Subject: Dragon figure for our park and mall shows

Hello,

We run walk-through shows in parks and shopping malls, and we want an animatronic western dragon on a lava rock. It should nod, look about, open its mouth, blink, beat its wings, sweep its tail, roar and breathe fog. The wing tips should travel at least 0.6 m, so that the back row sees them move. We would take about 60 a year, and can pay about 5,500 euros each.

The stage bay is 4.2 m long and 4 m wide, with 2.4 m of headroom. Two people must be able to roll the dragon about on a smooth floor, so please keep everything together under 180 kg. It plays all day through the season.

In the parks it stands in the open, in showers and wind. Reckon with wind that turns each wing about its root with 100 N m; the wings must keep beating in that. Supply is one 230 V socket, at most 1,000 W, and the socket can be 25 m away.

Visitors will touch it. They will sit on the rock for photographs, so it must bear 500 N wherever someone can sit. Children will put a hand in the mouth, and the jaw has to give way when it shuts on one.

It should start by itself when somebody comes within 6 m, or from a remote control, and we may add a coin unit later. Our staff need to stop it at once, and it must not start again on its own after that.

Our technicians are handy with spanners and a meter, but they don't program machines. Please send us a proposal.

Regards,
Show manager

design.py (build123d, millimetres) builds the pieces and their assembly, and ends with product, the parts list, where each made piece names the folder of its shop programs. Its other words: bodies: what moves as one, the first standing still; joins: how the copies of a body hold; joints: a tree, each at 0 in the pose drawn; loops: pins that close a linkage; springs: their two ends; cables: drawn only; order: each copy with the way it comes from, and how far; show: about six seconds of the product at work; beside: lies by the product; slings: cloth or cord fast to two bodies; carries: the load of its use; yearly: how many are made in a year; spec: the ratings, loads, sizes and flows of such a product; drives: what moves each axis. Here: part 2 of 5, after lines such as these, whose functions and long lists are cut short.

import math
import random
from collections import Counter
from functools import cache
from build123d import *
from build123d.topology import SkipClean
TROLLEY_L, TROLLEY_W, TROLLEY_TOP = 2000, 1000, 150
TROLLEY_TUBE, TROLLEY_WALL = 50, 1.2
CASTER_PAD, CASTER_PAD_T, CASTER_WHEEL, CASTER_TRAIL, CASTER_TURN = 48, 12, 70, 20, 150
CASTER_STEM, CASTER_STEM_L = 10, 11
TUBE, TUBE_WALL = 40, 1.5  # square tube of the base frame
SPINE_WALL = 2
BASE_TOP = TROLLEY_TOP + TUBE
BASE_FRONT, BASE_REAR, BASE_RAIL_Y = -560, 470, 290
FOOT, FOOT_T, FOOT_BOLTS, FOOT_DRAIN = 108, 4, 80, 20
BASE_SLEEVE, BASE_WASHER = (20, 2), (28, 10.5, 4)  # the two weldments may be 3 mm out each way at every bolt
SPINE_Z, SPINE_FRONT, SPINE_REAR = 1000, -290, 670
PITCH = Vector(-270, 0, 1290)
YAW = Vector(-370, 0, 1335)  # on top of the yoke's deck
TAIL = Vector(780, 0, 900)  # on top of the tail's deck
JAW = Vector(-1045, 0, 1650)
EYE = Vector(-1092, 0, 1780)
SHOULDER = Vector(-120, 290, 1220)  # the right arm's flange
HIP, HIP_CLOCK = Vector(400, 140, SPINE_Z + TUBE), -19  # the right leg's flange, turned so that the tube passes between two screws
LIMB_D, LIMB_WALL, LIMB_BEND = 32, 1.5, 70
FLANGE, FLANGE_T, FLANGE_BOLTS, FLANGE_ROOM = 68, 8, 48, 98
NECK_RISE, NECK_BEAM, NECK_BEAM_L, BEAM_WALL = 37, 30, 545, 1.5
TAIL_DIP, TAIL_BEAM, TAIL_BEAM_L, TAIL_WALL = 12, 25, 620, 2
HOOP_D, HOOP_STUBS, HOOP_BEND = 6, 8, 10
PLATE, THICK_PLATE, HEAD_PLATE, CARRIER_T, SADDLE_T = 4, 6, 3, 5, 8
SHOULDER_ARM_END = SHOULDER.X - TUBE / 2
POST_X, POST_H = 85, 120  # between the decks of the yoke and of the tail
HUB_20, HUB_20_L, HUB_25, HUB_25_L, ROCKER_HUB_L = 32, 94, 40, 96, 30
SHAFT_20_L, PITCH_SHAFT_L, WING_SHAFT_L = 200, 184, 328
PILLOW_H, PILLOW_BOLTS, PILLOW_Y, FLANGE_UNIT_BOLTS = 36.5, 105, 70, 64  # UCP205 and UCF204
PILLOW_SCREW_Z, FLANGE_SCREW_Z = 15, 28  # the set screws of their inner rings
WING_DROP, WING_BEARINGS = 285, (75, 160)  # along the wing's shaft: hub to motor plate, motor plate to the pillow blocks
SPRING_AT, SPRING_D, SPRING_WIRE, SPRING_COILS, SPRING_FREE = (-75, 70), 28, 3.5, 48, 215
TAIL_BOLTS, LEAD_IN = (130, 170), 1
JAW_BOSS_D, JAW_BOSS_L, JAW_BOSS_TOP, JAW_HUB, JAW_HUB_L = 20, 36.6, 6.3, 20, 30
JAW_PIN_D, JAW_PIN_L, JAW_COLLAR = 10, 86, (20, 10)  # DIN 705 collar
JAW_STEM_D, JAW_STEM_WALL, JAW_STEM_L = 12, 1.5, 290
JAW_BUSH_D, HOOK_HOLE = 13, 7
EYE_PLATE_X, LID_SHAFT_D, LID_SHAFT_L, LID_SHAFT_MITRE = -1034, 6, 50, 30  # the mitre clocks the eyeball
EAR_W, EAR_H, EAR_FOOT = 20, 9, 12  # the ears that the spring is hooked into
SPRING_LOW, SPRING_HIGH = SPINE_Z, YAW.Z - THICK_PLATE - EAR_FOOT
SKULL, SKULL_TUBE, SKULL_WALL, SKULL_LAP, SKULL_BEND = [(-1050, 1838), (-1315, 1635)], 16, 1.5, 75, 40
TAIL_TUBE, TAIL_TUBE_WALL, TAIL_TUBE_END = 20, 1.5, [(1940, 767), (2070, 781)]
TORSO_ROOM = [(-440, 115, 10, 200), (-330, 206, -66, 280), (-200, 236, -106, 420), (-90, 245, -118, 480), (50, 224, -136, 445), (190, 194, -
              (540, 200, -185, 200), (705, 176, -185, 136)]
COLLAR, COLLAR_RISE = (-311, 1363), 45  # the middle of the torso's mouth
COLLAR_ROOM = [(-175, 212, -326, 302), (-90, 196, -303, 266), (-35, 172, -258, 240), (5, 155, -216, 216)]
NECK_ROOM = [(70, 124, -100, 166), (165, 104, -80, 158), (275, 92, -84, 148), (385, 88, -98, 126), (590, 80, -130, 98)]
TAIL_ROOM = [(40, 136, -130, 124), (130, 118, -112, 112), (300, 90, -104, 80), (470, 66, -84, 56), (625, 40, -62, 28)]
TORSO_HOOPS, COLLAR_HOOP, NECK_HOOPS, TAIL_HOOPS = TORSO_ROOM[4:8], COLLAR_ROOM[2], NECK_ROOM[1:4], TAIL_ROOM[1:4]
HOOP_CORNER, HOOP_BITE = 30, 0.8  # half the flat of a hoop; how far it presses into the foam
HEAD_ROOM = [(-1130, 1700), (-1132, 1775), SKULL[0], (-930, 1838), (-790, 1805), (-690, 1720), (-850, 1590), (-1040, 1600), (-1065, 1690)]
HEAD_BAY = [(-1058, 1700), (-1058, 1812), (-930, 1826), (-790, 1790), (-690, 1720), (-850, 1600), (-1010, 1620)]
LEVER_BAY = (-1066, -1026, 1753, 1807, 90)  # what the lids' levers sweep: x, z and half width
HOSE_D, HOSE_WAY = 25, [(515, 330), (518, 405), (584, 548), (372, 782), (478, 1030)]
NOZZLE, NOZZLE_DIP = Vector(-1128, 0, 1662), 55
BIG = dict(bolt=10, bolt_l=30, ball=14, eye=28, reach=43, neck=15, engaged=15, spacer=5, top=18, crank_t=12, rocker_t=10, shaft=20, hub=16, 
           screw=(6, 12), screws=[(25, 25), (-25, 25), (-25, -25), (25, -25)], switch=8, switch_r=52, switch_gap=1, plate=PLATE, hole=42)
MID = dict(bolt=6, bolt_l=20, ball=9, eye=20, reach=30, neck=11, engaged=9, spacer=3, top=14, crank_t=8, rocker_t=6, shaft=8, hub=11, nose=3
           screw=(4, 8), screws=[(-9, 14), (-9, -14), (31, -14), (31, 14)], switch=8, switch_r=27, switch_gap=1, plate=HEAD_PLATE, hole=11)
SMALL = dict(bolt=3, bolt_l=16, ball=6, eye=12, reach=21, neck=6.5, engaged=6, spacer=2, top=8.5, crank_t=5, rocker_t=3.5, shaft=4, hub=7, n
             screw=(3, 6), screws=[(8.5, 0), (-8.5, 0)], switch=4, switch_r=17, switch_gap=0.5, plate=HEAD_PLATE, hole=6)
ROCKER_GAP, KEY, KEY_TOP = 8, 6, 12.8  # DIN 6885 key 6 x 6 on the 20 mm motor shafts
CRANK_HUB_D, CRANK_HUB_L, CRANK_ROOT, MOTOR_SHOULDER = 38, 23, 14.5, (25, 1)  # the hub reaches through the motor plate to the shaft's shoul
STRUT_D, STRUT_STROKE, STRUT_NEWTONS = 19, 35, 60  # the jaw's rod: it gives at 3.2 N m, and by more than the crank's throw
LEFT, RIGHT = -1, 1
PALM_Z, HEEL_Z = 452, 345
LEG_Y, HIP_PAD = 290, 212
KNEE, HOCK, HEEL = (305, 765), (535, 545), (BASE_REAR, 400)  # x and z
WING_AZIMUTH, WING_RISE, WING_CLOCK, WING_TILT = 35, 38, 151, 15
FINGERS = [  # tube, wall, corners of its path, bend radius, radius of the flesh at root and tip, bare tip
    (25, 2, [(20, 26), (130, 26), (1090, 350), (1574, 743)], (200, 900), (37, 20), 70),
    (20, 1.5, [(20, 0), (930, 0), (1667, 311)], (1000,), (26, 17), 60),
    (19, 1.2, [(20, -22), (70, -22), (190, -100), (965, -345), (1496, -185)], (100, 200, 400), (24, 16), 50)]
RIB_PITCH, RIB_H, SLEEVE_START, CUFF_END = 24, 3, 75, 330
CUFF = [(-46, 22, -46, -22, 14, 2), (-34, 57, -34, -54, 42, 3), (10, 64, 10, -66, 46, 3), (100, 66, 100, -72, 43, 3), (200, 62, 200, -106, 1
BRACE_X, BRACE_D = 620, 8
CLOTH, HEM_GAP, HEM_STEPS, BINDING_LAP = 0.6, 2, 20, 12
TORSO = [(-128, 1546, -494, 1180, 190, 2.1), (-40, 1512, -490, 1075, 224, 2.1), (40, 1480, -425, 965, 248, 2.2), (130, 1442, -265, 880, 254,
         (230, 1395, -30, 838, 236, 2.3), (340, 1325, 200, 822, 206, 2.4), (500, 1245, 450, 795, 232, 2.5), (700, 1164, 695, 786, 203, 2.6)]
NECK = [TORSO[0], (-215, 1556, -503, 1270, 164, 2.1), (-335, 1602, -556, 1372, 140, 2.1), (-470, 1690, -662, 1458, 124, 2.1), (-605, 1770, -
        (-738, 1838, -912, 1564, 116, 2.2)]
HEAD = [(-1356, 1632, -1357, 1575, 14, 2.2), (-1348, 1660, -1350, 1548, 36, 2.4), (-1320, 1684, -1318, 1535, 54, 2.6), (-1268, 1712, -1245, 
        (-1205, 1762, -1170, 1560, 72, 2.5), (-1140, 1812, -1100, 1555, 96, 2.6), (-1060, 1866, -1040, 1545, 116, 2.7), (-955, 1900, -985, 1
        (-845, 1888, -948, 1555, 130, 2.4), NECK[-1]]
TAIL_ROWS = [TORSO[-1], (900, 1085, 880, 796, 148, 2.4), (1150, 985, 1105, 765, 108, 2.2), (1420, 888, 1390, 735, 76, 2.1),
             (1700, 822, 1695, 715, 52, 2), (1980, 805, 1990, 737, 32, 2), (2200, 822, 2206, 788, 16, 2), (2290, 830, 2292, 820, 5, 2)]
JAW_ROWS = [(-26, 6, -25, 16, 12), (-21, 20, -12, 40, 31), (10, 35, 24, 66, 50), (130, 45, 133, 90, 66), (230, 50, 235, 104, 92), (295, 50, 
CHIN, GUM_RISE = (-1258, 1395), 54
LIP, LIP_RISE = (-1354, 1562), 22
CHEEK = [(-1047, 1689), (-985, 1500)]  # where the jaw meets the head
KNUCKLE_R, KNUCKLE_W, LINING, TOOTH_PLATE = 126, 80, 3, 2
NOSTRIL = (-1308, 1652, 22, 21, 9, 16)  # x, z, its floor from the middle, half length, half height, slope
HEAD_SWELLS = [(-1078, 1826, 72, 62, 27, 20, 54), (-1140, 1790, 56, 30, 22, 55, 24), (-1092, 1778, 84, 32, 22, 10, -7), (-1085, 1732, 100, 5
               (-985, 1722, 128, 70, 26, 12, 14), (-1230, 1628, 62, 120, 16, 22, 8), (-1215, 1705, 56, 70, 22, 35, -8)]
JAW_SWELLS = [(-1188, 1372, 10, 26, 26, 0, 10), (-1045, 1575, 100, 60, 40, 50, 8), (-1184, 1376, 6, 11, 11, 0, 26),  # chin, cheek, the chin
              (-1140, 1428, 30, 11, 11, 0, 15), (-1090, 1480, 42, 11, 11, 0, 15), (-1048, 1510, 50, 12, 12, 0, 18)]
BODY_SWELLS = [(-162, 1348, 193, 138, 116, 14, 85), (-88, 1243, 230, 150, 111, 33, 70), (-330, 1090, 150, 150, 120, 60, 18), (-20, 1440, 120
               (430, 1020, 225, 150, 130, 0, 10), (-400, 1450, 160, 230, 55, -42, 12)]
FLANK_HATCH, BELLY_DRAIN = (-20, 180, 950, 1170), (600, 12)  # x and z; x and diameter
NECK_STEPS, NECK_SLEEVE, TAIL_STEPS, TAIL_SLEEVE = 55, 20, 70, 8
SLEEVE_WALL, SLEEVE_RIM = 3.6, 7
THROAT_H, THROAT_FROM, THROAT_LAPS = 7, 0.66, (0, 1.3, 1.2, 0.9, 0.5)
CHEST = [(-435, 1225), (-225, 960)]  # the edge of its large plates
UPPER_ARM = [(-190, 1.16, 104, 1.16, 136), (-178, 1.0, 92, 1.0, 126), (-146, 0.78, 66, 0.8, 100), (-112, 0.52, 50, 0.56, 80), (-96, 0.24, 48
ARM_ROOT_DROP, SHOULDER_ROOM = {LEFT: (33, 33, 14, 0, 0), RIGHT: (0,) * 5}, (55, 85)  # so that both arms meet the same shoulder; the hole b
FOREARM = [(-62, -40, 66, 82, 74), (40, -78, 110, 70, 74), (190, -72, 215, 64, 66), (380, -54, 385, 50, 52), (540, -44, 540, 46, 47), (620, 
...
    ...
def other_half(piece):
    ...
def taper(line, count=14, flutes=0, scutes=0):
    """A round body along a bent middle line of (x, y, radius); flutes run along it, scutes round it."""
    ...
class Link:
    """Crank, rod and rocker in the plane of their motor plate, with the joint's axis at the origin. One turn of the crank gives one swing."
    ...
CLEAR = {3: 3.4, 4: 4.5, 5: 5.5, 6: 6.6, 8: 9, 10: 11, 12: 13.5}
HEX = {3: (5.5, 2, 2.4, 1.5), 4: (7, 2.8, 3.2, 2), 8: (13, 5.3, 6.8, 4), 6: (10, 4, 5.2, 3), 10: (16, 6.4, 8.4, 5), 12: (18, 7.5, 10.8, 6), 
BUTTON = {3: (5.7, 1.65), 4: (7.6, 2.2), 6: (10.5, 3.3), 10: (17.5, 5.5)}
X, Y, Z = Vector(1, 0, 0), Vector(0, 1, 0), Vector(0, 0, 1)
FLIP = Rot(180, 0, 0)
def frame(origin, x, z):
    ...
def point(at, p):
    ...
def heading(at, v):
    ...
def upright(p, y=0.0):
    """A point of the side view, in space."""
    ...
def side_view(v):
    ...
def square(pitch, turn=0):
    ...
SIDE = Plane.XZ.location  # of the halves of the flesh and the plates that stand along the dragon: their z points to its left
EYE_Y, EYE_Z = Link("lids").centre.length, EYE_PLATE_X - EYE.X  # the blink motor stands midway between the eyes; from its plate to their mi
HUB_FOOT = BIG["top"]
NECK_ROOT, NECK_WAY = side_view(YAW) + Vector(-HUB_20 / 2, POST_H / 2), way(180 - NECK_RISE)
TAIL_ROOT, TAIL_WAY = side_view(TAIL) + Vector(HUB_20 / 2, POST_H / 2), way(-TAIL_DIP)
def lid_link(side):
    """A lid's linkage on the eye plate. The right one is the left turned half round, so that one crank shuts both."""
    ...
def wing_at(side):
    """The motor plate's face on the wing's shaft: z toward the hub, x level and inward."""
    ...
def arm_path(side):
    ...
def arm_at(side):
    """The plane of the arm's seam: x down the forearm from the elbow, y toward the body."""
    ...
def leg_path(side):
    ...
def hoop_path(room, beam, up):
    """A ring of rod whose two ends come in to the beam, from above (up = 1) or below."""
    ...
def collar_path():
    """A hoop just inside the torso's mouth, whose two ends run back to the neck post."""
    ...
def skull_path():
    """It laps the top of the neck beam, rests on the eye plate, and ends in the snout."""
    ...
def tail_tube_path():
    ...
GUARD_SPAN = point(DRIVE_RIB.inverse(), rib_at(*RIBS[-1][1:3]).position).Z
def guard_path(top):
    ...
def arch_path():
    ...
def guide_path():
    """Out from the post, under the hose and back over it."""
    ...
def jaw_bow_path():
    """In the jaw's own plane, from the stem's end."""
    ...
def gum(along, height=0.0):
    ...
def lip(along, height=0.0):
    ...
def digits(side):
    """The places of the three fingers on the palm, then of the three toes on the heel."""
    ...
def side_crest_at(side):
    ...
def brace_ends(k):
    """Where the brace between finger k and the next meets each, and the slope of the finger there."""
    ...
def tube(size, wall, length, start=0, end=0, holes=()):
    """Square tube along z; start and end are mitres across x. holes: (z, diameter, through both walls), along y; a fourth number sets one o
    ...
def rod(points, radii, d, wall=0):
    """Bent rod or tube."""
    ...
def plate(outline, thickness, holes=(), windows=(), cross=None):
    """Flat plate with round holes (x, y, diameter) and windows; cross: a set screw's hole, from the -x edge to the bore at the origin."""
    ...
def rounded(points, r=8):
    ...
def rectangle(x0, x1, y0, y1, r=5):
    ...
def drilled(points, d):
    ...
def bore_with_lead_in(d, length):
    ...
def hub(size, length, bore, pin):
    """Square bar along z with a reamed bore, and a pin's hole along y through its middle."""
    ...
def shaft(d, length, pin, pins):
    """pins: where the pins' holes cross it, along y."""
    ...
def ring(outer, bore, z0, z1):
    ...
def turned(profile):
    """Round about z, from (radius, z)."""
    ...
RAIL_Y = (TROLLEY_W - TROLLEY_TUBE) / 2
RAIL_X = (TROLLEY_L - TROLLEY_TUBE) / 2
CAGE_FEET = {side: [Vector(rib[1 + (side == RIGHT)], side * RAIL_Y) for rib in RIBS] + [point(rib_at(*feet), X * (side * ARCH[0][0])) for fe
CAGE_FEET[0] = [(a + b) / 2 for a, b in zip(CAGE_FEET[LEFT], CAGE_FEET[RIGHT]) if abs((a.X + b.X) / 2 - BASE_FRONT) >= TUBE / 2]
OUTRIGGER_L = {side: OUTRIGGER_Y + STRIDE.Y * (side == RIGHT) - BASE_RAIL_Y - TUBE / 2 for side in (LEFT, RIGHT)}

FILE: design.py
BASE_BOX_X, SPINE_BOX_X, JUNCTION, JUNCTION_SCREWS, JUNCTION_PITCH, JUNCTION_Z = 140, 150, (150, 90, 55), 184, 26, 30
SADDLE_Z = PITCH.Z - PILLOW_H - SADDLE_T
VENT = 4
CRUSH_D, CRUSH_WALL = 14, 1.5  # where a bolt passes through a square tube, a round one is welded in to bear it
# every sawn square tube: size, wall, length, mitres at start and end, holes
TUBES = {
    **{f"{name} trolley rail": (TROLLEY_TUBE, TROLLEY_WALL, 2 * RAIL_X, -45, 45, [*((RAIL_X + x, CRUSH_D, True) for x in (BASE_FRONT, BASE_REAR)),
                                                                                  *((RAIL_X + p.X, CRUSH_D, True, abs(p.Y) - RAIL_Y) for p in CAGE_FEET[side])])
       for name, side in (("Left", LEFT), ("Right", RIGHT))},
    "Trolley end": (TROLLEY_TUBE, TROLLEY_WALL, 2 * RAIL_Y, -45, 45, []),
    "Trolley middle": (TROLLEY_TUBE, TROLLEY_WALL, TROLLEY_L - 2 * TROLLEY_TUBE, 0, 0, [(RAIL_X, VENT, False), *((TROLLEY_L / 2 - TROLLEY_TUBE + p.X, CRUSH_D, True) for p in CAGE_FEET[0])]),
    "Base cross tube": (TUBE, TUBE_WALL, TROLLEY_W, 0, 0, [(TROLLEY_W / 2 + side * y, *size) for side in (LEFT, RIGHT) for y, *size in ((RAIL_Y, BASE_SLEEVE[0], True), (CAGE_SCREW_Y, 3.3, False))]),
    "Base rail": (TUBE, TUBE_WALL, BASE_REAR - BASE_FRONT - TUBE, 0, 0, [(BASE_BOX_X + x - BASE_FRONT - TUBE / 2, 3.3, False) for x in (-JUNCTION_SCREWS / 2, JUNCTION_SCREWS / 2)]),
    "Left outrigger": (TUBE, TUBE_WALL, OUTRIGGER_L[LEFT], 0, 0, []),
    "Right outrigger": (TUBE, TUBE_WALL, OUTRIGGER_L[RIGHT], 0, 0, []),
    "Spine": (TUBE, SPINE_WALL, SPINE_REAR - SPINE_FRONT, 0, 0, [*((TAIL.X - x - SPINE_FRONT, CRUSH_D, True) for x in TAIL_BOLTS),
                                                                  *((SPINE_BOX_X + x - SPINE_FRONT, 3.3, False) for x in (-JUNCTION_SCREWS / 2, JUNCTION_SCREWS / 2))]),
    "Neck post": (TUBE, SPINE_WALL, SADDLE_Z - SPINE_Z - TUBE / 2, 0, 0, [(150, VENT, False)]),
    "Shoulder arm": (TUBE, SPINE_WALL, SHOULDER_ARM_END - PITCH.X - TUBE / 2, 0, 0, [(50, VENT, False)]),
    "Shoulder bar": (TUBE, SPINE_WALL, 2 * (SHOULDER.Y - FLANGE_T), 0, 0, []),
    "Hip bar": (TUBE, SPINE_WALL, 2 * (HIP.Y - FLANGE_T), 0, 0, []),
    "Deck post": (TUBE, SPINE_WALL, POST_H, 0, 0, [(POST_H / 2, VENT, False)]),
    "Neck beam": (NECK_BEAM, BEAM_WALL, NECK_BEAM_L, NECK_RISE, 0, []),
    "Tail beam": (TAIL_BEAM, TAIL_WALL, TAIL_BEAM_L, TAIL_DIP, 0, []),
}
# every bent rod and tube: corners, bend radii, diameter, wall
RODS = {
    "Left arm tube": (arm_path(LEFT), LIMB_BEND, LIMB_D, LIMB_WALL), "Right arm tube": (arm_path(RIGHT), LIMB_BEND, LIMB_D, LIMB_WALL),
    "Left leg tube": (leg_path(LEFT), LIMB_BEND, LIMB_D, LIMB_WALL), "Right leg tube": (leg_path(RIGHT), LIMB_BEND, LIMB_D, LIMB_WALL),
    **{f"Torso hoop {'ABCD'[k]}": (*hoop_path(room, TUBE, 1 if k == 3 else -1), HOOP_D, 0) for k, room in enumerate(TORSO_HOOPS)},
    **{f"Neck hoop {'ABC'[k]}": (*hoop_path(room, NECK_BEAM, 1), HOOP_D, 0) for k, room in enumerate(NECK_HOOPS)},
    **{f"Tail hoop {'ABC'[k]}": (*hoop_path(room, TAIL_BEAM, -1), HOOP_D, 0) for k, room in enumerate(TAIL_HOOPS)},
    "Rock arch": (arch_path(), CAGE_BEND, CAGE_D, CAGE_WALL), **{name: (guard_path(CAGE_BARS[name][0]), CAGE_BEND, CAGE_D, CAGE_WALL) for name in ("Crank guard", "Rocker guard")},
    "Collar hoop": (*collar_path(), HOOP_D, 0), "Skull bow": (*skull_path(), SKULL_TUBE, SKULL_WALL),
    "Jaw bow": (*jaw_bow_path(), HOOP_D, 0), "Tail tube": (*tail_tube_path(), TAIL_TUBE, TAIL_TUBE_WALL), "Hose guide": (*guide_path(), HOOP_D, 0),
    **{name: ([*map(Vector, path[:-1]), Vector(path[-1]) - (Vector(path[-1]) - Vector(path[-2])).normalized() * bare], list(radii), d, wall)
       for name, (d, wall, path, radii, _, bare) in zip(("First finger tube", "Second finger tube", "Third finger tube"), FINGERS)},
}


@cache
def make_tube(name):
    return tube(*TUBES[name])


CRUSH_TUBES = {**{f"Crush tube {length}": (CRUSH_D, CRUSH_WALL, length) for length in (TROLLEY_TUBE, TUBE)}, "Base sleeve": (*BASE_SLEEVE, TUBE),
               "Foot plug": (CAGE_D - 2 * CAGE_WALL, 2, 16)}  # tapped M10, in the feet of the cage


@cache
def make_crush_tube(name):
    d, wall, length = CRUSH_TUBES[name]
    return ring(d, d - 2 * wall, 0, length)


CAGE_POSTS = {f"Rock post {length}": length for top in (RIB_LOW, ARCH_TOP, RIB_HIGH) for length in [top - CAGE_D // 2 - TROLLEY_TOP]}
CAGE_TUBES = {**RIB_LENGTHS, **{name: length + CAGE_NOTCH for name, length in CAGE_POSTS.items()}, "Rock bar": GUARD_SPAN - CAGE_D + 2 * CAGE_NOTCH}
# a tube that ends on a rib is notched to fit it: the rib's axis, as the piece lies
CAGE_NOTCHES = {**{name: [Axis(Z * (length + CAGE_D / 2), X)] for name, length in CAGE_POSTS.items()}, "Rock bar": [Axis(Z * (z + CAGE_NOTCH - CAGE_D / 2), X) for z in (0, GUARD_SPAN)],
                **{name: [Axis((x, RIB_HIGH, 0), Z) for x in (0, GUARD_SPAN)] for name in ("Crank guard", "Rocker guard")}}
CAGE_POST_X = [(left + right) / 2 for left, right in (*(rib[1:3] for rib in RIBS), *ARCHES)]
CAGE_SCREWS = [Vector(x, side * CAGE_SCREW_Y) for x in (BASE_FRONT, BASE_REAR) for side in (LEFT, RIGHT)]


@cache
def make_cage_tube(name):
    if name == "Long rock rib":  # solid, as it runs far past the right rail
        return bar(CAGE_D, CAGE_TUBES[name])
    stock = make_rod(name) if name in RODS else ring(CAGE_D, CAGE_D - 2 * CAGE_WALL, 0, CAGE_TUBES[name])
    return united([stock], [peg(rib.position - rib.direction * CAGE_D, rib.position + rib.direction * CAGE_D, CAGE_D) for rib in CAGE_NOTCHES.get(name, [])])


@cache
def make_cage_tie():
    """The middle posts are welded into its holes; its ears are screwed to the base frame."""
    w, ear = CAGE_TIE / 2, CAGE_SCREW_Y + 8
    half = [(CAGE_POST_X[0] - w, w), *((x + along, y) for x in (BASE_FRONT, BASE_REAR) for along, y in ((-24, w), (-8, ear), (8, ear), (24, w))), (CAGE_POST_X[-1] + w, w)]
    return plate(rounded([(x, -y) for x, y in half] + half[::-1], 5), CAGE_TIE_T, [*((x, 0, CAGE_D + 0.3) for x in CAGE_POST_X), *drilled(CAGE_SCREWS, CLEAR[4])])


@cache
def make_rod(name):
    return rod(*RODS[name])


@cache
def make_caster_pad():
    return plate(rectangle(-CASTER_PAD / 2, CASTER_PAD / 2, -CASTER_PAD / 2, CASTER_PAD / 2, 3), CASTER_PAD_T, [(0, 0, CASTER_STEM)])


@cache
def make_foot_plate():
    return plate(rectangle(-FOOT / 2, FOOT / 2, -FOOT / 2, FOOT / 2, 14), FOOT_T, [(0, 0, FOOT_DRAIN), *drilled(square(FOOT_BOLTS), CLEAR[12])])


@cache
def make_flange(hole):
    """On the body its holes are tapped M8, on a limb they are clear."""
    return plate(rectangle(-FLANGE / 2, FLANGE / 2, -FLANGE / 2, FLANGE / 2, 10), FLANGE_T, [(0, 0, FOOT_DRAIN), *drilled(square(FLANGE_BOLTS), hole)])


SADDLE_BOLTS = [Vector(x * PILLOW_BOLTS / 2, y * PILLOW_Y) for x in (-1, 1) for y in (-1, 1)]
UNIT_HOLES = [(0, 0, 24), *drilled(square(FLANGE_UNIT_BOLTS), CLEAR[10])]


@cache
def make_saddle():
    """The pitch rocker hangs through its slot, whose end catches the neck if the rod should fail."""
    return plate(rounded([(-72, -90), (88, -90), (88, 90), (-72, 90), (-72, -26), (44, -26), (44, -48), (-72, -48)], 5), SADDLE_T, drilled(SADDLE_BOLTS, CLEAR[10]))


@cache
def make_pitch_plate():
    c = Link("pitch").centre
    return plate(rounded([(-12, c.Y - 105), (c.X + 45, c.Y - 105), (c.X + 45, c.Y + 45), (-12, c.Y + 45)]), PLATE, Link("pitch").holes(), [rectangle(28, 60, c.Y - 62, c.Y + 30)])


@cache
def make_spring_ear(reach=SPRING_D / 2, root=0):
    """The spring's hook passes through its tongue and pulls on the far side of the hole."""
    r, foot = SPRING_D / 2, [(-reach, root)] * bool(root)
    outline = [(-reach, -EAR_FOOT), (r, -EAR_FOOT), (r, 0), (EAR_W / 2, 0), (EAR_W / 2 - 3, EAR_H), (3 - EAR_W / 2, EAR_H), (-EAR_W / 2, 0), (-r, 0), *foot]
    return plate(Face(Wire.make_polygon(outline)), PLATE, [(0, SPRING_WIRE / 2 + 0.2 - HOOK_HOLE / 2, HOOK_HOLE)])


def make_spring_lug():
    """The lower ear, on an arm from the spine."""
    return make_spring_ear(SPRING_AT[1] - TUBE / 2, EAR_FOOT)


@cache
def make_yoke_deck():
    c, (x, y) = Link("yaw").centre, (SPRING_AT[0] - YAW.X, SPRING_AT[1])
    return plate(rounded([(-48, -48), (125, -48), (c.X + 44, c.Y - 42), (x + 24, y + 18), (c.X - 50, y - 4), (125, 48), (-48, 48)]), THICK_PLATE, [*UNIT_HOLES, *Link("yaw").holes()])


@cache
def make_tail_deck():
    c = Link("tail").centre
    return plate(rounded([(-48, -48), (c.X + 42, -50), (c.X + 42, 60), (c.X - 30, 60), (110, 48), (-48, 48)]), PLATE, [*UNIT_HOLES, *Link("tail").holes()])


@cache
def make_yoke_top():
    return plate(rounded([(-48, -48), (48, -48), (POST_X + 26, -26), (POST_X + 26, 26), (48, 48), (-48, 48)]), PLATE, UNIT_HOLES)


@cache
def make_tail_top():
    return plate(rounded([(-48, -48), (48, -48), (TAIL_BOLTS[1] + 18, -22), (TAIL_BOLTS[1] + 18, 22), (48, 48), (-48, 48)]), THICK_PLATE, [*UNIT_HOLES, *((x, 0, CLEAR[10]) for x in TAIL_BOLTS)])


@cache
def make_tail_tongue():
    """With the top plate it forks the spine, on which it is tacked as its jig."""
    return plate(rounded([(POST_X + TUBE / 2, -TUBE / 2), (TAIL_BOLTS[1] + 16, -TUBE / 2), (TAIL_BOLTS[1] + 16, TUBE / 2), (POST_X + TUBE / 2, TUBE / 2)], [1, 8, 8, 1]), THICK_PLATE, [(x, 0, CLEAR[10]) for x in TAIL_BOLTS])


def hub_window():
    """The cheeks of the yoke are clocked on its square hub."""
    a = HUB_25 / 2 + 0.1
    return Face(Wire.make_polygon([(-a, -a), (a, -a), (a, a), (-a, a)]))


CHEEK_TOP = YAW.Z - THICK_PLATE - PITCH.Z


@cache
def make_pitch_rocker():
    tip = Link("pitch").tip
    return plate(rounded([(30, CHEEK_TOP), (-30, CHEEK_TOP), (-30, -25), tip + Vector(-14, -15), tip + Vector(14, -15), (30, -25)], [1, 1, 30, 12, 12, 30]), BIG["rocker_t"], [(tip.X, tip.Y, 10)],
                 [hub_window(), Rot(0, 0, Link("pitch").angle) * lever(55, 13, 160, 6)])


@cache
def make_yoke_cheek():
    return plate(rounded([(30, CHEEK_TOP), (-30, CHEEK_TOP), (-30, -28), (30, -28)], [1, 1, 14, 14]), THICK_PLATE, windows=[hub_window()])


@cache
def make_rocker(name):
    """Welded under its hub; the rod's bolt screws into its end."""
    link, (root, bore) = Link(name), {"yaw": (26, 22), "tail": (26, 22), "wing": (31, 27), "jaw": (JAW_HUB / 2, CLEAR[JAW_PIN_D])}[name]
    size = link.size
    windows = [lever(root + 24, root - 15, link.rocker - 36, 6)] if size is BIG else []
    return plate(lever(0, root, link.rocker, size["eye"] / 2), size["rocker_t"], [(0, 0, bore), (link.rocker, 0, size["bolt"])], windows)


@cache
def make_crank(name):
    """Its nose passes the home switch once a turn. The large ones are welded to a hub."""
    link = Link(name)
    size, tip = link.size, link.size["bolt"] * 0.5 + 3
    outline, pin = lever(0, size["hub"], size["nose"] - tip, tip), (link.crank, 0, size["bolt"])
    if size is BIG:
        return plate(outline, size["crank_t"], [(0, 0, CRANK_HUB_D), pin], [Face.make_rect(2 * CRANK_ROOT, 2 * CRANK_HUB_D)])
    return plate(outline, size["crank_t"], [(0, 0, size["shaft"]), pin], cross=size["grub"][0])


GRUB_Z = CRANK_HUB_L - 8


@cache
def make_crank_hub():
    """Its set screw bears on the key."""
    seat = bore_with_lead_in(BIG["shaft"], CRANK_HUB_L)
    with BuildPart() as part:
        Cylinder(CRANK_HUB_D / 2, CRANK_HUB_L, align=(Align.CENTER, Align.CENTER, Align.MIN))
        add([seat, block(-KEY_TOP, 0, -KEY / 2, KEY / 2, 0, CRANK_HUB_L)], mode=Mode.SUBTRACT)
        add(peg((-CRANK_HUB_D, 0, GRUB_Z), (-KEY_TOP, 0, GRUB_Z), BIG["grub"][0]), mode=Mode.SUBTRACT)
    return part.part


SPACERS = {size["bolt"]: (round(1.5 * size["bolt"] + 0.6), size["bolt"] + 0.2, size["spacer"]) for size in (BIG, MID, SMALL)}  # outside, bore, length


@cache
def make_spacer(bolt):
    outer, bore, length = SPACERS[bolt]
    return ring(outer, bore, 0, length)


BASE_EDGE = (point(wing_at(LEFT), (0, 0, 0)).Z - BASE_TOP) / math.cos(math.radians(WING_RISE))  # how far down the motor plate the base frame lies


@cache
def make_wing_plate():
    c, foot = Link("wing").centre, BASE_EDGE - THICK_PLATE * math.tan(math.radians(WING_RISE))
    outline = [(-PILLOW_H - 10, foot), (-PILLOW_H - 10, -72), (-34, -72), (c.X - 55, c.Y - 50), (c.X + 32, c.Y - 65), (335, foot - 25), (335, foot)]
    return plate(rounded(outline, [1, *[8] * 5, 1]), THICK_PLATE, Link("wing").holes(),
                 [rounded([(5, foot - 28), (5, -58), (c.X - 75, c.Y - 5), (c.X - 40, c.Y + 60), (c.X + 50, c.Y + 62), (280, foot - 28)], 12)])


CARRIER_BOLTS = [Vector(z, y * PILLOW_BOLTS / 2) for z in WING_BEARINGS for y in (-1, 1)]


@cache
def make_wing_carrier():
    """x along the shaft from the motor plate, y down; its sloping edge stands on the outrigger."""
    end, slope = WING_BEARINGS[1] + 20, math.tan(math.radians(WING_RISE))
    return plate(rounded([(0, -70), (end, -70), (end, 70), (70, BASE_EDGE + 70 * slope), (0, BASE_EDGE)], [1, 8, 8, 8, 1]), CARRIER_T, drilled(CARRIER_BOLTS, CLEAR[10]),
                 [rectangle(x0, x1, -40, 40, 14) for x0, x1 in ((16, WING_BEARINGS[0] - 20), (WING_BEARINGS[0] + 20, WING_BEARINGS[1] - 20))])


@cache
def make_head_plate():
    """Welded to the side of the neck beam; the eye plate stands on its front edge."""
    jaw, front = side_view(JAW), EYE_PLATE_X + HEAD_PLATE
    outline = [(front, 1700), (front, 1826), (-1005, 1826), (-900, 1745), (-806, 1738), (-738, 1686), (-760, 1657), (-865, 1630), (-990, 1642), (-1054, 1632), (-1066, 1650)]
    return plate(rounded(outline, [7, 1, *[7] * 9]), HEAD_PLATE, [(jaw.X, jaw.Y, JAW_BOSS_D + 0.2), *Link("jaw").holes(jaw)], [rounded([(-1008, 1668), (-928, 1662), (-928, 1738), (-1008, 1800)], 8)])


@cache
def make_eye_plate():
    """It carries both eyes with their lids, and the blink motor; the skull bow lies in its notch."""
    link, top, end = Link("lids"), SKULL[0][1] - EYE.Z, EYE_Y + 9
    holes = [(*tuple(point(lid_link(LEFT), (x, y)))[:2], d) for x, y, d in link.holes()] + [(side * EYE_Y, 0, LID_SHAFT_D) for side in (LEFT, RIGHT)]
    half = [(22, -25), (end, -9), (end, 9), (24, 24), (20, top - 3)]
    return plate(rounded(half + [(-x, y) for x, y in half[::-1]], 5), HEAD_PLATE, [*holes, (0, top, SKULL_TUBE)])


@cache
def make_swing_hub():
    return hub(HUB_20, HUB_20_L, 20, 6)


@cache
def make_main_hub():
    return hub(HUB_25, HUB_25_L, 25, 8)


@cache
def make_rocker_hub():
    return hub(HUB_25, ROCKER_HUB_L, 25, 8)


@cache
def make_jaw_hub():
    return hub(JAW_HUB, JAW_HUB_L, JAW_PIN_D, 4)


SHAFT_PLAY = 0.02
SHAFT_20_END, WING_SHAFT_END = -40, 6


# diameter, length, pin, and where the pins stand; the wing's two lie in one plane, and its rocker is welded to the hub at the angle that this asks for
SHAFTS = {"Swing shaft": (20 - SHAFT_PLAY, SHAFT_20_L, 6, [HUB_FOOT + HUB_20_L / 2 - SHAFT_20_END]), "Pitch shaft": (25 - SHAFT_PLAY, PITCH_SHAFT_L, 8, [PITCH_SHAFT_L / 2]),
          "Wing shaft": (25 - SHAFT_PLAY, WING_SHAFT_L, 8, [HUB_FOOT + ROCKER_HUB_L / 2 - WING_SHAFT_END, WING_DROP - WING_SHAFT_END]),
          "Jaw pin": (JAW_PIN_D - SHAFT_PLAY, JAW_PIN_L, 4, [JAW_PIN_L - JAW_HUB_L / 2])}


@cache
def make_shaft(name):
    return shaft(*SHAFTS[name])


@cache
def make_jaw_stem():
    return ring(JAW_STEM_D, JAW_STEM_D - 2 * JAW_STEM_WALL, 0, JAW_STEM_L)


@cache
def make_jaw_boss():
    return ring(JAW_BOSS_D, JAW_BUSH_D, 0, JAW_BOSS_L)


def bar(d, length, start=0, end=0):
    """Round bar along z, with mitres across x."""
    with BuildPart() as part:
        with Locations((0, 0, length / 2)):
            Cylinder(d / 2, length + 2 * d)
        split(bisect_by=Plane((0, 0, 0), z_dir=(-math.tan(math.radians(start)), 0, 1)))
        split(bisect_by=Plane((0, 0, length), z_dir=(-math.tan(math.radians(end)), 0, 1)), keep=Keep.BOTTOM)
    return part.part


BARS = {"Lid shaft": (LID_SHAFT_D, LID_SHAFT_L, 0, LID_SHAFT_MITRE),
        **{name: (BRACE_D, round(high[0] - low[0], 1), round(low[1], 1), round(high[1], 1)) for name, (low, high) in (("Upper brace", brace_ends(0)), ("Lower brace", brace_ends(1)))}}


@cache
def make_bar(name):
    return bar(*BARS[name])


SPRING_L = SPRING_HIGH - SPRING_LOW


@cache
def make_balance_spring():
    return ring(SPRING_D, SPRING_D - 2 * SPRING_WIRE, 0, SPRING_L)


# ================================================================ bought parts
@cache
def make_screw(standard, d, length):
    with BuildPart() as part:
        Cylinder(d / 2, length, align=(Align.CENTER, Align.CENTER, Align.MAX))
        if standard == "ISO4017":
            with BuildSketch():
                RegularPolygon(HEX[d][0] / 2, 6, major_radius=False)
            extrude(amount=HEX[d][1])
        elif standard in ("ISO4762", "ISO7380", "TAPPING"):
            across, high = {"ISO4762": ({3: 5.5, 6: 10, 8: 13, 10: 16}.get(d), d), "ISO7380": BUTTON.get(d), "TAPPING": (1.9 * d, 0.7 * d)}[standard]
            Cone(across / 2, across / (2.1 if standard == "ISO4762" else 3.6), high, align=(Align.CENTER, Align.CENTER, Align.MIN))
            with BuildSketch(Plane.XY.offset(high)):
                RegularPolygon(0.3 * d, 6, major_radius=False)
            extrude(amount=-high / 2, mode=Mode.SUBTRACT)
    return part.part


@cache
def make_nut(d, thin=False):
    with BuildPart() as part:
        with BuildSketch():
            RegularPolygon(HEX[d][0] / 2, 6, major_radius=False)
            Circle(d / 2, mode=Mode.SUBTRACT)
        extrude(amount=HEX[d][3 if thin else 2])
    return part.part


@cache
def make_nylon_nut(d):
    flats, _, high, _ = HEX[d]
    top = high + max(0.3 * d, 1 + 0.2 * d)
    return united([make_nut(d), turned([(d / 2, high), (0.47 * flats, high), (0.47 * flats, top - 0.5), (0.4 * flats, top), (d / 2, top)])])


@cache
def make_pin(d, length):
    """A slotted spring pin as it sits in its hole; free, it is half a millimetre larger."""
    r, bore = d / 2 + 0.01, 0.3 * d
    return united([turned([(bore, 0), (0.42 * d, 0), (r, 0.2 * d), (r, length - 0.2 * d), (0.42 * d, length), (bore, length)])], [block(0, d, -0.25, 0.25, 0, length)])


def united(solids, less=()):
    with BuildPart() as part:
        add(list(solids))
        if less:
            add(list(less), mode=Mode.SUBTRACT)
    return part.part


MOTOR_SHAFT_IN = 10
MOTORS = {100: (BIG, 68, 125), 60: (BIG, 60, 105), 30: (MID, 31, 57), 5: (SMALL, 25, 52)}  # watts: class, diameter and length of the can


def motor_lead(watts):
    """Where the lead's socket is, at the end of the can, and the way that it faces."""
    _, _, length = MOTORS[watts]
    return {100: (Vector(50 + length, 36, -36), X), 60: (Vector(50 + length, 36, -36), X), 30: (Vector(38 + length, 0, -18), X), 5: (Vector(0, -11, 7 - length), -Y)}[watts]


@cache
def make_motor_case(watts):
    size, d, length = MOTORS[watts]
    end, out = motor_lead(watts)
    if size is BIG:
        body = [peg((0, 0, -52), (0, 0, 0), 92), peg((-38, 36, -34), (50, 36, -34), 32), peg((42, 36, -36), (52, 36, -36), d + 2), peg((50, 36, -36), end, d)]
    elif size is MID:
        body = [block(-20, 38, -20, 20, -36, 0), peg((38, 0, -18), end, d)]
    else:
        body = [peg(Z * -length, (0, 0, 0), d)]
    return united([*body, peg(end, end + out * 4, 10)], [peg((0, 0, -MOTOR_SHAFT_IN - 0.1), (0, 0, 1), size["shaft"] + 0.08), *(peg((x, y, -2 * size["screw"][0]), (x, y, 1), size["screw"][0]) for x, y in size["screws"])])


@cache
def make_motor_output(watts):
    """The large shafts have a shoulder, and carry a key on their -x side; the small ones have a flat."""
    size = MOTORS[watts][0]
    if size is BIG:
        (d, low), top = MOTOR_SHOULDER, MOTOR_SHOULDER[1] + CRANK_HUB_L
        return united([peg(Z * -MOTOR_SHAFT_IN, Z * top, size["shaft"] - SHAFT_PLAY), peg(Z * 0.2, Z * low, d), block(-KEY_TOP + 0.3, 0, -KEY / 2 + 0.01, KEY / 2 - 0.01, low, top)])
    top, r = size["plate"] + size["top"], size["shaft"] / 2
    return united([peg(Z * -MOTOR_SHAFT_IN, Z * top, size["shaft"] - SHAFT_PLAY)], [block(-r - 1, -r * 0.75, -r, r, top - size["crank_t"], top + 1)])


@cache
def make_rod_end(bolt):
    size = next(s for s in (BIG, MID, SMALL) if s["bolt"] == bolt)
    w, end = 0.375 * size["ball"], size["reach"]
    return united([peg((0, 0, -w), (0, 0, w), size["eye"]), block(0, size["eye"] / 2 + 3, -size["neck"] / 3, size["neck"] / 3, -w + 0.5, w - 0.5), peg((size["eye"] / 2 + 1, 0, 0), (end, 0, 0), size["neck"])],
                  [ball((0, 0, 0), 0.34 * size["eye"] + 0.04, Z, -X), peg((end - size["engaged"] - 4, 0, 0), (end + 1, 0, 0), bolt)])


@cache
def make_rod_ball(bolt):
    size = next(s for s in (BIG, MID, SMALL) if s["bolt"] == bolt)
    return united([ball((0, 0, 0), 0.34 * size["eye"], Z, -X) & block(-20, 20, -20, 20, -size["ball"] / 2, size["ball"] / 2)], [peg(Z * -20, Z * 20, bolt + 0.1)])


@cache
def make_pillow_block():
    return united([block(-70, 70, -PILLOW_H, -PILLOW_H + 15, -19, 19), peg((0, 0, -10), (0, 0, 10), 69), block(-34, 34, -PILLOW_H, 0, -9, 9)],
                  [peg((0, 0, -20), (0, 0, 20), 38.08), *(peg((x * PILLOW_BOLTS / 2, -40, 0), (x * PILLOW_BOLTS / 2, 0, 0), 11.5) for x in (-1, 1))])


@cache
def make_pillow_insert():
    return united([ring(38, 25, -14, 20)], [peg((0, 0, PILLOW_SCREW_Z), (20, 0, PILLOW_SCREW_Z), 6)])


@cache
def make_flange_unit():
    return united([Solid.extrude(rectangle(-43, 43, -43, 43, 11), Z * 12), peg((0, 0, 0), (0, 0, 22), 62)], [peg((0, 0, -1), (0, 0, 30), 32.08), *(peg(p - Z, p + Z * 13, 11.5) for p in square(FLANGE_UNIT_BOLTS))])


@cache
def make_flange_insert():
    return united([ring(32, 20, 2, 33)], [peg((0, 0, FLANGE_SCREW_Z), (20, 0, FLANGE_SCREW_Z), 6)])


@cache
def make_home_switch(d):
    """Its face is at z = 0."""
    return turned([(0, 0), (d / 2, 0), (d / 2, -30), (1.5, -30), (1.5, -34), (0, -34)])


@cache
def make_jaw_bush():
    return turned([(5.02, -10), (JAW_BUSH_D / 2, -10), (JAW_BUSH_D / 2, 0), (8, 0), (8, 1.5), (5.02, 1.5)])


@cache
def make_jaw_collar():
    d, width = JAW_COLLAR
    return united([ring(d, JAW_PIN_D, 0, width)], [peg((0, 0, width / 2), (d, 0, width / 2), 6)])


STRUT_L, STRUT_THREAD = Link("jaw").rod - 2 * (MID["reach"] - MID["engaged"]), MID["engaged"] + 4


@cache
def make_jaw_strut():
    """The cylinder of a traction gas spring, from the end of its stud."""
    r, end = STRUT_D / 2, STRUT_THREAD + 4 - STRUT_L
    return turned([(0, 0), (3, 0), (3, -STRUT_THREAD), (r - 2, -STRUT_THREAD), (r, -STRUT_THREAD - 2), (r, end + 2), (r - 2, end), (3.05, end), (3.05, end + STRUT_STROKE + 10), (0, end + STRUT_STROKE + 10)])


@cache
def make_jaw_strut_rod():
    return united([peg(Z * -STRUT_L, Z * (STRUT_THREAD + STRUT_STROKE + 14 - STRUT_L), MID["bolt"])])


@cache
def make_base_washer():
    return ring(*BASE_WASHER[:2], 0, BASE_WASHER[2])


CASTER_H = TROLLEY_TOP - TROLLEY_TUBE - CASTER_PAD_T


@cache
def make_caster_fork():
    """From the top of its swivel; the brake's pedal stands out over the wheel."""
    axle = Vector(CASTER_TRAIL, 0, CASTER_WHEEL / 2 - CASTER_H)
    cheek = rounded([(-24, -12), (30, -12), (CASTER_TRAIL + 11, axle.Z - 10), (CASTER_TRAIL - 11, axle.Z - 10)], 6)
    pedal = Face(Wire.make_polygon([(20, -12), (80, -9), (80, -13), (56, -24), (44, -18), (20, -16)]))
    return united([peg((0, 0, -13), (0, 0, 0), 50), peg((0, 0, 0), (0, 0, CASTER_STEM_L), CASTER_STEM), block(-22, 28, -19, 19, -15, -12), peg(axle - Y * 23, axle + Y * 23, 10),
                   *(Solid.extrude(Pos(0, y, 0) * SIDE * cheek, Y * 3) for y in (-19, 16)), Solid.extrude(Pos(0, -15, 0) * SIDE * pedal, Y * 30)])


@cache
def make_caster_wheel():
    r = CASTER_WHEEL / 2
    return turned([(5.05, -15.5), (10, -15.5), (10, -7), (r - 10, -7), (r - 9, -13), (r - 3, -13), (r, -8), (r, 8), (r - 3, 13), (r - 9, 13), (r - 10, 7), (10, 7), (10, 15.5), (5.05, 15.5)])


def port(face, k=0):
    """A socket of a junction box: a large one in each end, five small ones in each side."""
    return frame(face * (JUNCTION[face.X == 0] / 2) + Vector(k * JUNCTION_PITCH, 0, JUNCTION_Z), Z, face)


PORTS = [(28, port(face)) for face in (X, -X)] + [(12, port(face, k)) for face in (Y, -Y) for k in range(-2, 3)]


@cache
def make_junction_box():
    (length, width, high), ear = JUNCTION, JUNCTION_SCREWS / 2 + 7
    case = Solid.extrude(rectangle(-length / 2, length / 2, -width / 2, width / 2), Z * high)
    return united([case, block(-ear, ear, -10, 10, 0, 3), *(at * peg(-Z, Z * 10, d) for d, at in PORTS)], [peg((x * JUNCTION_SCREWS / 2, 0, -1), (x * JUNCTION_SCREWS / 2, 0, 4), 4.6) for x in (-1, 1)])


# Each function gives a half shell as (outside, rooms, scales): the cavity of its mould forms the outside with its scales, the core the rooms.
# The scales are given by their number round the half, their least length, their height as a share of their radius, and where they lie.
def hoop_room(rooms, root, along):
    """The hollow that the hoops keep open."""
    wires = []
    for at, w, low, high in rooms:
        w, low, high = w - HOOP_BITE, low + HOOP_BITE, high - HOOP_BITE
        middle, up = root + along * at, Vector(-along.Y, along.X) * math.copysign(1, along.X)
        r = max(min(w - HOOP_CORNER, (high - low) / 2 - HOOP_D), 15)
        points = [middle + up * v + Z * z for v, z in ((low, -10), (low, w), (high, w), (high, -10))]
        wires.append(Wire([*bent(points, r).edges(), Edge.make_line(points[-1], points[0])]))
    return Solid.make_loft(wires, ruled=True)


def seen_from_side(p):
    return Vector(p[0], p[2], abs(p[1]))


ROOTS = {"Horn": HORN, "Cheek horn": CHEEK_HORN, "Spike": SPIKE, "Stud": STUD, "Back spine": SPINE, "Claw": CLAW, "Toe": TOE}


def root_r(name):
    """Horns, spines, claws and toes end in a ball, which is glued into a socket."""
    return round(ROOTS[name][0][2] * 1.12)


def sockets(spots):
    return [ball(p, r, X + Z, Y) for p, r in spots]

def open_socket(p, r, toward, length=60):
    """A socket whose walls run out along the way that its core leaves."""
    with BuildPart() as part:
        with BuildSketch(Plane(p, x_dir=X, z_dir=X.cross(toward))):
            add(Face(Wire([Edge.make_three_point_arc((0, -r), way(-45, r), (r, 0)), *Wire.make_polygon([(r, 0), (r, length), (0, length), (0, -r)], close=False).edges()])))
        revolve(axis=Axis(p, toward))
    return part.solid()


def groove(name, at=Location()):
    points, radii, d, _ = RODS[name]
    return rod([point(at, p) for p in points], radii, d)


@cache
def torso_flesh():
    body = hide(TORSO, 34, 26, BODY_SWELLS)
    spots = [(Vector(*p), root_r("Back spine")) for p, _ in BACK_SPINES]
    shoulder, hip, (drain, drain_d), (high, low) = side_view(SHOULDER), side_view(HIP), BELLY_DRAIN, map(Vector, CHEST)
    outside = less(body, block(-400, 300, 1000, 1500, SHOULDER.Y, 400), block(290, 760, 800, 1250, HIP_PAD, 400))
    rooms = [hoop_room(TORSO_ROOM, Vector(0, SPINE_Z), X), hoop_room(COLLAR_ROOM, Vector(COLLAR), way(180 - COLLAR_RISE)), Solid.extrude(Pos(shoulder + Z * 100) * Rot(0, 0, 90) * lever(0, FLANGE_ROOM / 2, *SHOULDER_ROOM), Z * 230),
             Solid.extrude(Pos(hip.X, hip.Y, 100) * lever(0, FLANGE_ROOM / 2, 78, 28), Z * 160), peg((drain, 770, 0), (drain, 850, 0), drain_d), *sockets(spots)]
    return outside, rooms, (40, 21, 0.3, lambda p: 2 if (high - low).cross(p - low).Z > 0 or p.X > 200 else 1)


def throat(row, across):
    """The plates down the throat, each lapping the next."""
    return THROAT_H * min(max((across - THROAT_FROM) / 0.05, 0), 1) * THROAT_LAPS[row % len(THROAT_LAPS)] * (0.2 if 0.86 < across < 0.91 else 1)


def above_throat(p):
    row = min(even(NECK, 12), key=lambda r: abs((p - Vector(*r[:2])).dot(Z.cross(Vector(*r[2:4]) - Vector(*r[:2])).normalized())))
    top, span = Vector(*row[:2]), Vector(*row[2:4]) - Vector(*row[:2])
    return (p - top).dot(span) < (THROAT_FROM + 0.02) * span.dot(span)


def sleeve(rows, steps, last, folds):
    """The outside and the room of a sleeve. It is little more than the skin, so that it stretches and folds; both ends thicken, where it is glued."""
    span = slice(last + 1)
    room = hide(rows, steps + 1, 26, BODY_SWELLS, lambda row, across: folds(row, across) - SLEEVE_WALL - (SLEEVE_RIM - SLEEVE_WALL) / 4 ** min(row, last - row), span)
    return hide(rows, steps + 1, 26, BODY_SWELLS, folds, span), [room]


@cache
def neck_sleeve():
    """It is glued to torso and neck all round, and the skin runs on over it. The nape stretches by a third as the head drops."""
    return *sleeve(NECK, NECK_STEPS, NECK_SLEEVE, throat), (33, 17, 0.25, above_throat)


@cache
def tail_sleeve():
    """Its sides stretch by a quarter at the ends of the swing."""
    return *sleeve(TAIL_ROWS, 2 * TAIL_STEPS, 2 * TAIL_SLEEVE, lambda row, across: 0), (20, 28, 0.06, lambda p: 1)


@cache
def neck_flesh():
    body = hide(NECK, NECK_STEPS + 1, 26, BODY_SWELLS, throat, slice(NECK_SLEEVE, None))
    spots = [(seen_from_side(p), root_r("Stud")) for p, _ in NECK_STUDS]
    crest = SIDE.inverse() * side_crest_at(LEFT)
    top_slot, side_slot = (at * Pos(0, 0, -CREST_T / 2) * Solid.extrude(outline, Z * CREST_T) for at, outline in ((Location(), crest_outline()), (crest, side_crest_outline())))
    outside = less(body, side_slot, *(open_socket(p, r, Z) for p, r in spots))
    return outside, [hoop_room(NECK_ROOM, NECK_ROOT, NECK_WAY), top_slot], (30, 15, 0.35, above_throat, NECK_SPOTS)


def nozzle_way():
    return way(180 + NOZZLE_DIP)


HEAD_SOCKETS = [(seen_from_side(p), root_r(name)) for name, p, _ in HORNS] + [(Vector(*p), root_r("Stud")) for p in CROWN_STUDS]


def side_cores(name):
    """The sockets on the crown of the head are formed from above."""
    return [open_socket(p, r, Y, 200) for p, r in HEAD_SOCKETS if p.Z < CROWN_W] if name == "Head" else []


def oval(at, length, height, slope=0):
    """An opening in the side of the head, from its floor outward."""
    return Solid.extrude(Pos(at) * Rot(0, 0, slope) * Face(Wire.make_ellipse(length, height)), Z * 90)


def tooth_pocket(name):
    """The room for a plate of teeth, behind its lining."""
    at, teeth = DENTURES[name]
    return SIDE.inverse() * at * Solid.extrude(Pos(0, 0, -TOOTH_PLATE) * tooth_plate_outline(teeth), Z * (TOOTH_PLATE + 1)) & block(-2000, 0, 1000, 2000, -5, 200)


@cache
def head_flesh():
    body = hide(HEAD, 54, 38, HEAD_SWELLS)
    eye, jaw, nozzle = side_view(EYE) + Z * EYE_Y, side_view(JAW), side_view(NOZZLE)
    outside = less(body, prism([lip(-50, LINING), lip(332, LINING), CHEEK[1], (-1400, 1400)], -50, 200), oval(eye + Vector(-3, 0, 0), *EYE_OPENING, 12), oval(NOSTRIL[:3], *NOSTRIL[3:]))
    outside = less(outside, *(open_socket(p, r, Z) for p, r in HEAD_SOCKETS if p.Z > CROWN_W))
    rooms = [prism(HEAD_ROOM, -10, 46), prism(HEAD_BAY, -10, 78), block(*LEVER_BAY[:4], -10, LEVER_BAY[4]), open_socket(eye, EYE_R + LID_GAP + LID_T + BROW_GAP, -Z, EYE_Y + 5),
             groove("Skull bow"), peg(nozzle + nozzle_way() * 30, nozzle - nozzle_way() * 60, HOSE_D + 1), tooth_pocket("Upper teeth"),
             prism([jaw + way(-8), *(jaw + way(a, KNUCKLE_R + 8) for a in range(-8, -130, -15))], -10, KNUCKLE_W + 5)]
    return outside, rooms, (32, 12, 0.38, lambda p: 1)


@cache
def jaw_flesh():
    body, jaw = hide([(*tuple(gum(a, b))[:2], *tuple(gum(c, -d))[:2], w, 2.6) for a, b, c, d, w in JAW_ROWS], 44, 20, JAW_SWELLS), side_view(JAW)
    cheek = [Vector(*p) + way(198, 5) for p in CHEEK]
    beyond = [jaw + way(-20, 400), *(jaw + way(a, KNUCKLE_R) for a in range(-20, -70, -12)), cheek[1] + way(108, 22), cheek[1] + way(-72, 60), jaw + way(-60, 400)]
    outside = less(body, prism([gum(-60, -LINING), gum(352, -LINING), jaw + way(-20, 30), jaw + way(-20, 400), gum(600, 100), gum(-60, 100)], -50, 200), prism(beyond, -50, 200),
                       prism([cheek[0] + way(108, 60), cheek[1] + way(-72, 60), (-800, 1450), (-800, 1750)], KNUCKLE_W, 200))
    stem = way(180 + GUM_RISE)
    tip, over = jaw + stem * (JAW_HUB / 2 + JAW_STEM_L), way(GUM_RISE + 90)
    tray = Face(Wire.make_polygon([tip + stem * a + over * (JAW_STEM_D / 2) + Z * z for a, z in ((-11, -5), (-11, 31), (-205, 56), (-205, -5))]))
    rooms = [peg(jaw - Z * 10, jaw + Z * 60, 84), peg(jaw, tip, JAW_STEM_D), Solid.extrude(tray, over * 30), tooth_pocket("Lower teeth")]
    return outside, rooms, (16, 15, 0.7, lambda p: (p - cheek[1]).dot(way(18)) < -10)


@cache
def tail_flesh():
    body = hide(TAIL_ROWS, TAIL_STEPS + 1, 26, span=slice(TAIL_SLEEVE, None, 2))
    spots = [(Vector(*p), root_r("Back spine")) for p, _ in TAIL_SPINES] + [(Vector(*p), root_r("Stud")) for p, _ in TAIL_STUDS]
    return body, [hoop_room(TAIL_ROOM, TAIL_ROOT, TAIL_WAY), groove("Tail tube"), *sockets(spots)], (10, 34, 0.25, lambda p: p.X < 1950)


def forearm_stretch(side):
    """The right forearm leans further, and is longer."""
    return 1 if side == LEFT else 1.07


def upper_arm_length(side):
    return point(arm_at(side).inverse(), arm_path(side)[1]).Y + 90


@cache
def arm_flesh(side, half):
    """half: 1 for the half on the z side of the arm's plane, -1 for the other, which lies turned over."""
    at, length = arm_at(side) * (Location() if half > 0 else FLIP), upper_arm_length(side)
    rows = [(a + drop, half * b * length, c + drop, half * d * length, w, 2.1) for (a, b, c, d, w), drop in zip(UPPER_ARM, ARM_ROOT_DROP[side])]
    rows += [(a * forearm_stretch(side), half * b, c * forearm_stretch(side), half * d, w, 2.1) for a, b, c, d, w in FOREARM]
    body, local = hide(rows, 42, 14), at.inverse()
    spots = [(point(local, d.position), root_r("Toe")) for d in digits(side)[:3]]
    ends = [(local * block(-900, 900, -SHOULDER.Y, SHOULDER.Y, 0, 1700), heading(local, Y * -side).Z < 0), (local * block(-900, 900, -900, 900, 200, PALM_Z), heading(local, -Z).Z < 0)]  # shoulder, palm: do they face the core?
    outside = less(less(body, *(end for end, under in ends if not under)), *sockets(spots))
    hollows = [hide(rows, 40, 14, folds=lambda row, across: -LIMB_FLESH, span=span) for span in (slice(0, 13, 2), slice(19, 32, 2))]  # it is glued on at elbow and wrist
    rooms = [*hollows, groove("Left arm tube" if side == LEFT else "Right arm tube", local), *(end for end, under in ends if under)]
    return outside, rooms, (14, 24, 0.35, lambda p: 2 if 110 < p.X < 380 and abs(p.Y) < 100 or p.X < -95 and abs(p.Y) > 0.7 * length else 1)


@cache
def leg_flesh(inner):
    """The half toward the left: the left leg's outer or the right leg's inner."""
    body, hip = hide(LEG, 40, 14), side_view(HIP)
    local = (Pos(0, LEG_Y * (1 if inner else -1), 0) * SIDE).inverse()
    spots = [(point(local, d.position), root_r("Toe")) for d in digits(RIGHT if inner else LEFT)[3:]]
    outside = less(body, block(0, 900, 200, HEEL_Z, -100, 200), *([block(0, 900, 700, 1300, LEG_Y - HIP_PAD, 200)] if inner else []))
    outside = less(outside, *sockets(spots))
    rooms = [rod([hip, KNEE, HOCK, HEEL, (HEEL[0], 300)], LIMB_BEND, LIMB_D), rod(HOSE_WAY, 75, HOSE_D + 3), hide(THIGH_ROOM, 8, 12), hide(SHANK_ROOM, 8, 12)]
    rooms.append(Solid.extrude(Pos(hip.X, hip.Y, -10) * lever(0, FLANGE_ROOM / 2, 78, 28), Z * (140 if inner else 35)))
    return outside, rooms, (11, 34, 0.3, lambda p: not inner or p.Y < 800)


def finger_sleeve(path, radii, root, tip):
    """Ribbed, each rib lapping the next."""
    wire, rings = bent(path, list(radii)), []
    start, count = SLEEVE_START / wire.length, round((wire.length - SLEEVE_START) / RIB_PITCH)
    steps = [(k + part, rib) for k in range(count) for part, rib in ((0, 0), (0.7, RIB_H)) if k * RIB_PITCH > CUFF_END - SLEEVE_START or not rib and k % 2 == 0] + [(count - 0.1, -2), (count, -8)]
    for k, rib in steps:
        t = start + (1 - start) * k / count
        rings.append(Wire.make_circle(root + (tip - root) * k / count - RIB_H + rib, Plane(wire.position_at(t), x_dir=-Z, z_dir=wire.tangent_at(t))))
    return Solid.make_loft(rings, ruled=True)


@cache
def wing_flesh():
    cuff = hide(CUFF, 16, 20)
    with SkipClean(), BuildPart() as sculpt:
        add(cuff)
        add([finger_sleeve(path, radii, *flesh) for _, _, path, radii, flesh, _ in FINGERS], clean=False)
    outside = sculpt.solid()
    (low, _), (high, _) = brace_ends(1)[0], brace_ends(0)[1]
    rooms = [groove(name) for name in ("First finger tube", "Second finger tube", "Third finger tube")]
    hub_room = Face(Wire.make_polygon([(-HUB_25 / 2 - 1, y, z) for y, z in ((-90, -10), (52.5, -10), (52.5, 9), (42, 33), (-90, 33))]))  # the hub leans in it
    rooms += [Solid.extrude(hub_room, X * (HUB_25 + 2)), block(BRACE_X - BRACE_D / 2, BRACE_X + BRACE_D / 2, low - 6, high + 6, -10, BRACE_D + CLOTH)]
    return outside, rooms, []


def opened(flesh, window, hatch=False):
    """A shell less its service hatch, or the hatch."""
    outside, rooms, scaling = flesh()
    cutter = Solid.extrude(Pos(0, 0, -20) * window, Z * 400)
    return outside & cutter if hatch else less(outside, cutter), rooms, scaling


FLANK_WINDOW = rectangle(*FLANK_HATCH, 40)
FLESH = {"Torso": lambda: opened(torso_flesh, FLANK_WINDOW), "Flank hatch": lambda: opened(torso_flesh, FLANK_WINDOW, True),
         "Neck": neck_flesh, "Neck sleeve": neck_sleeve, "Tail sleeve": tail_sleeve, "Head": head_flesh, "Jaw": jaw_flesh, "Tail": tail_flesh, "Wing": wing_flesh,
         "Left arm rear": lambda: arm_flesh(LEFT, 1), "Left arm front": lambda: arm_flesh(LEFT, -1), "Right arm front": lambda: arm_flesh(RIGHT, 1), "Right arm rear": lambda: arm_flesh(RIGHT, -1),
         "Outer leg": lambda: leg_flesh(False), "Inner leg": lambda: leg_flesh(True),
         "Tongue": lambda: (hide(TONGUE, 14, 12, [(200, 0, 15, 110, 6, 0, -4)]), [], [])}


@cache
def bare_flesh(name):
    """The body above its parting, less the rooms."""
    outside, rooms, _ = FLESH[name]()
    return less(outside, block(-3000, 3000, -3000, 3000, -400, 0), *rooms, *side_cores(name))


@cache
def flesh_scales(name):
    return FLESH[name]()[2] and scales(bare_flesh(name), *FLESH[name]()[2])


@cache
def make_flesh(name, mirrored=False):
    if mirrored:
        return other_half(make_flesh(name))
    with BuildPart() as part:
        add(with_scales(bare_flesh(name), *flesh_scales(name)) if flesh_scales(name) else bare_flesh(name), clean=False)
    return part.part


# ================================================================ horns, claws, teeth and eyes
CLAW_AT = Pos(TOE[-1][0] + 2, TOE[-1][1] - 1, 0)


@cache
def make_horn(name):
    """A horn, spike, spine, claw or toe; it lies in the parting of its mould."""
    with BuildPart() as part:
        add(taper(TOE, 4 * TOE_SCUTES + 1, scutes=TOE_SCUTES) if name == "Toe" else taper(ROOTS[name], 18, FLUTES.get(name, 0)), clean=False)
        add(ball((0, 0, 0), root_r(name), Z, -X), clean=False)
    return part.part


@cache
def make_toe():
    with BuildPart() as part:
        add(make_horn("Toe"), clean=False)
        add(ball(CLAW_AT.position, root_r("Claw"), Z, X), mode=Mode.SUBTRACT, clean=False)
    return part.part


DENTURES = {"Upper teeth": (frame(upright(lip(0, LINING)), upright(way(LIP_RISE)), upright(way(LIP_RISE - 90))), UPPER_TEETH),
            "Lower teeth": (frame(upright(gum(0, -LINING)), upright(way(GUM_RISE)), upright(way(GUM_RISE + 90))), LOWER_TEETH)}


def tooth_row(teeth):
    """x, y, root diameter and length of each."""
    return [(x, side * y, *(FANG if k in FANGS else TOOTH)) for k, (x, y) in enumerate(teeth) for side in (LEFT, RIGHT)]


def tooth_plate_outline(teeth):
    half = [teeth[k] for k in (0, 1, 3, -1)]
    return Face(Wire.make_polygon([(x, -y) for x, y in half] + half[::-1]).offset_2d(FANG[0] / 2 + 0.5))


@cache
def make_teeth(name):
    """All the teeth of a jaw stand on one plate, which lies behind the lining. Their tips are blunt."""
    teeth = DENTURES[name][1]
    row = [Pos(x, y) * turned([(0, 0), (d / 2, 0), (d / 2 - 0.1, LINING), (0.4 * d, LINING + length / 2), (2.3, LINING + length - 1.2), (1.3, LINING + length), (0, LINING + length)])
           for x, y, d, length in tooth_row(teeth)]
    with BuildPart() as part:
        with BuildSketch():
            add(tooth_plate_outline(teeth))
        extrude(amount=TOOTH_PLATE, dir=-Z)
        add(row)
    return part.part


@cache
def make_eye():
    """It is glued on the end of the lid's shaft, which comes in along z. It looks out along x and a little forward; the slit of the pupil is sunk in."""
    gaze, seat = X.rotate(Axis.Y, -EYE_TURN), Pos(0, 0, -EYE_Z - HEAD_PLATE) * bar(LID_SHAFT_D + 0.1, LID_SHAFT_L, 0, LID_SHAFT_MITRE)
    with BuildPart() as part:
        add(ball((0, 0, 0), EYE_R, Y, -X))
        split(bisect_by=Plane.YZ.offset(-EYE_BACK))
        with BuildSketch(Plane(gaze * (EYE_R - 5), x_dir=Y.cross(gaze), z_dir=gaze)):
            Ellipse(*EYE_SLIT)
        extrude(amount=8, mode=Mode.SUBTRACT)
        add(seat, mode=Mode.SUBTRACT)
    return part.part
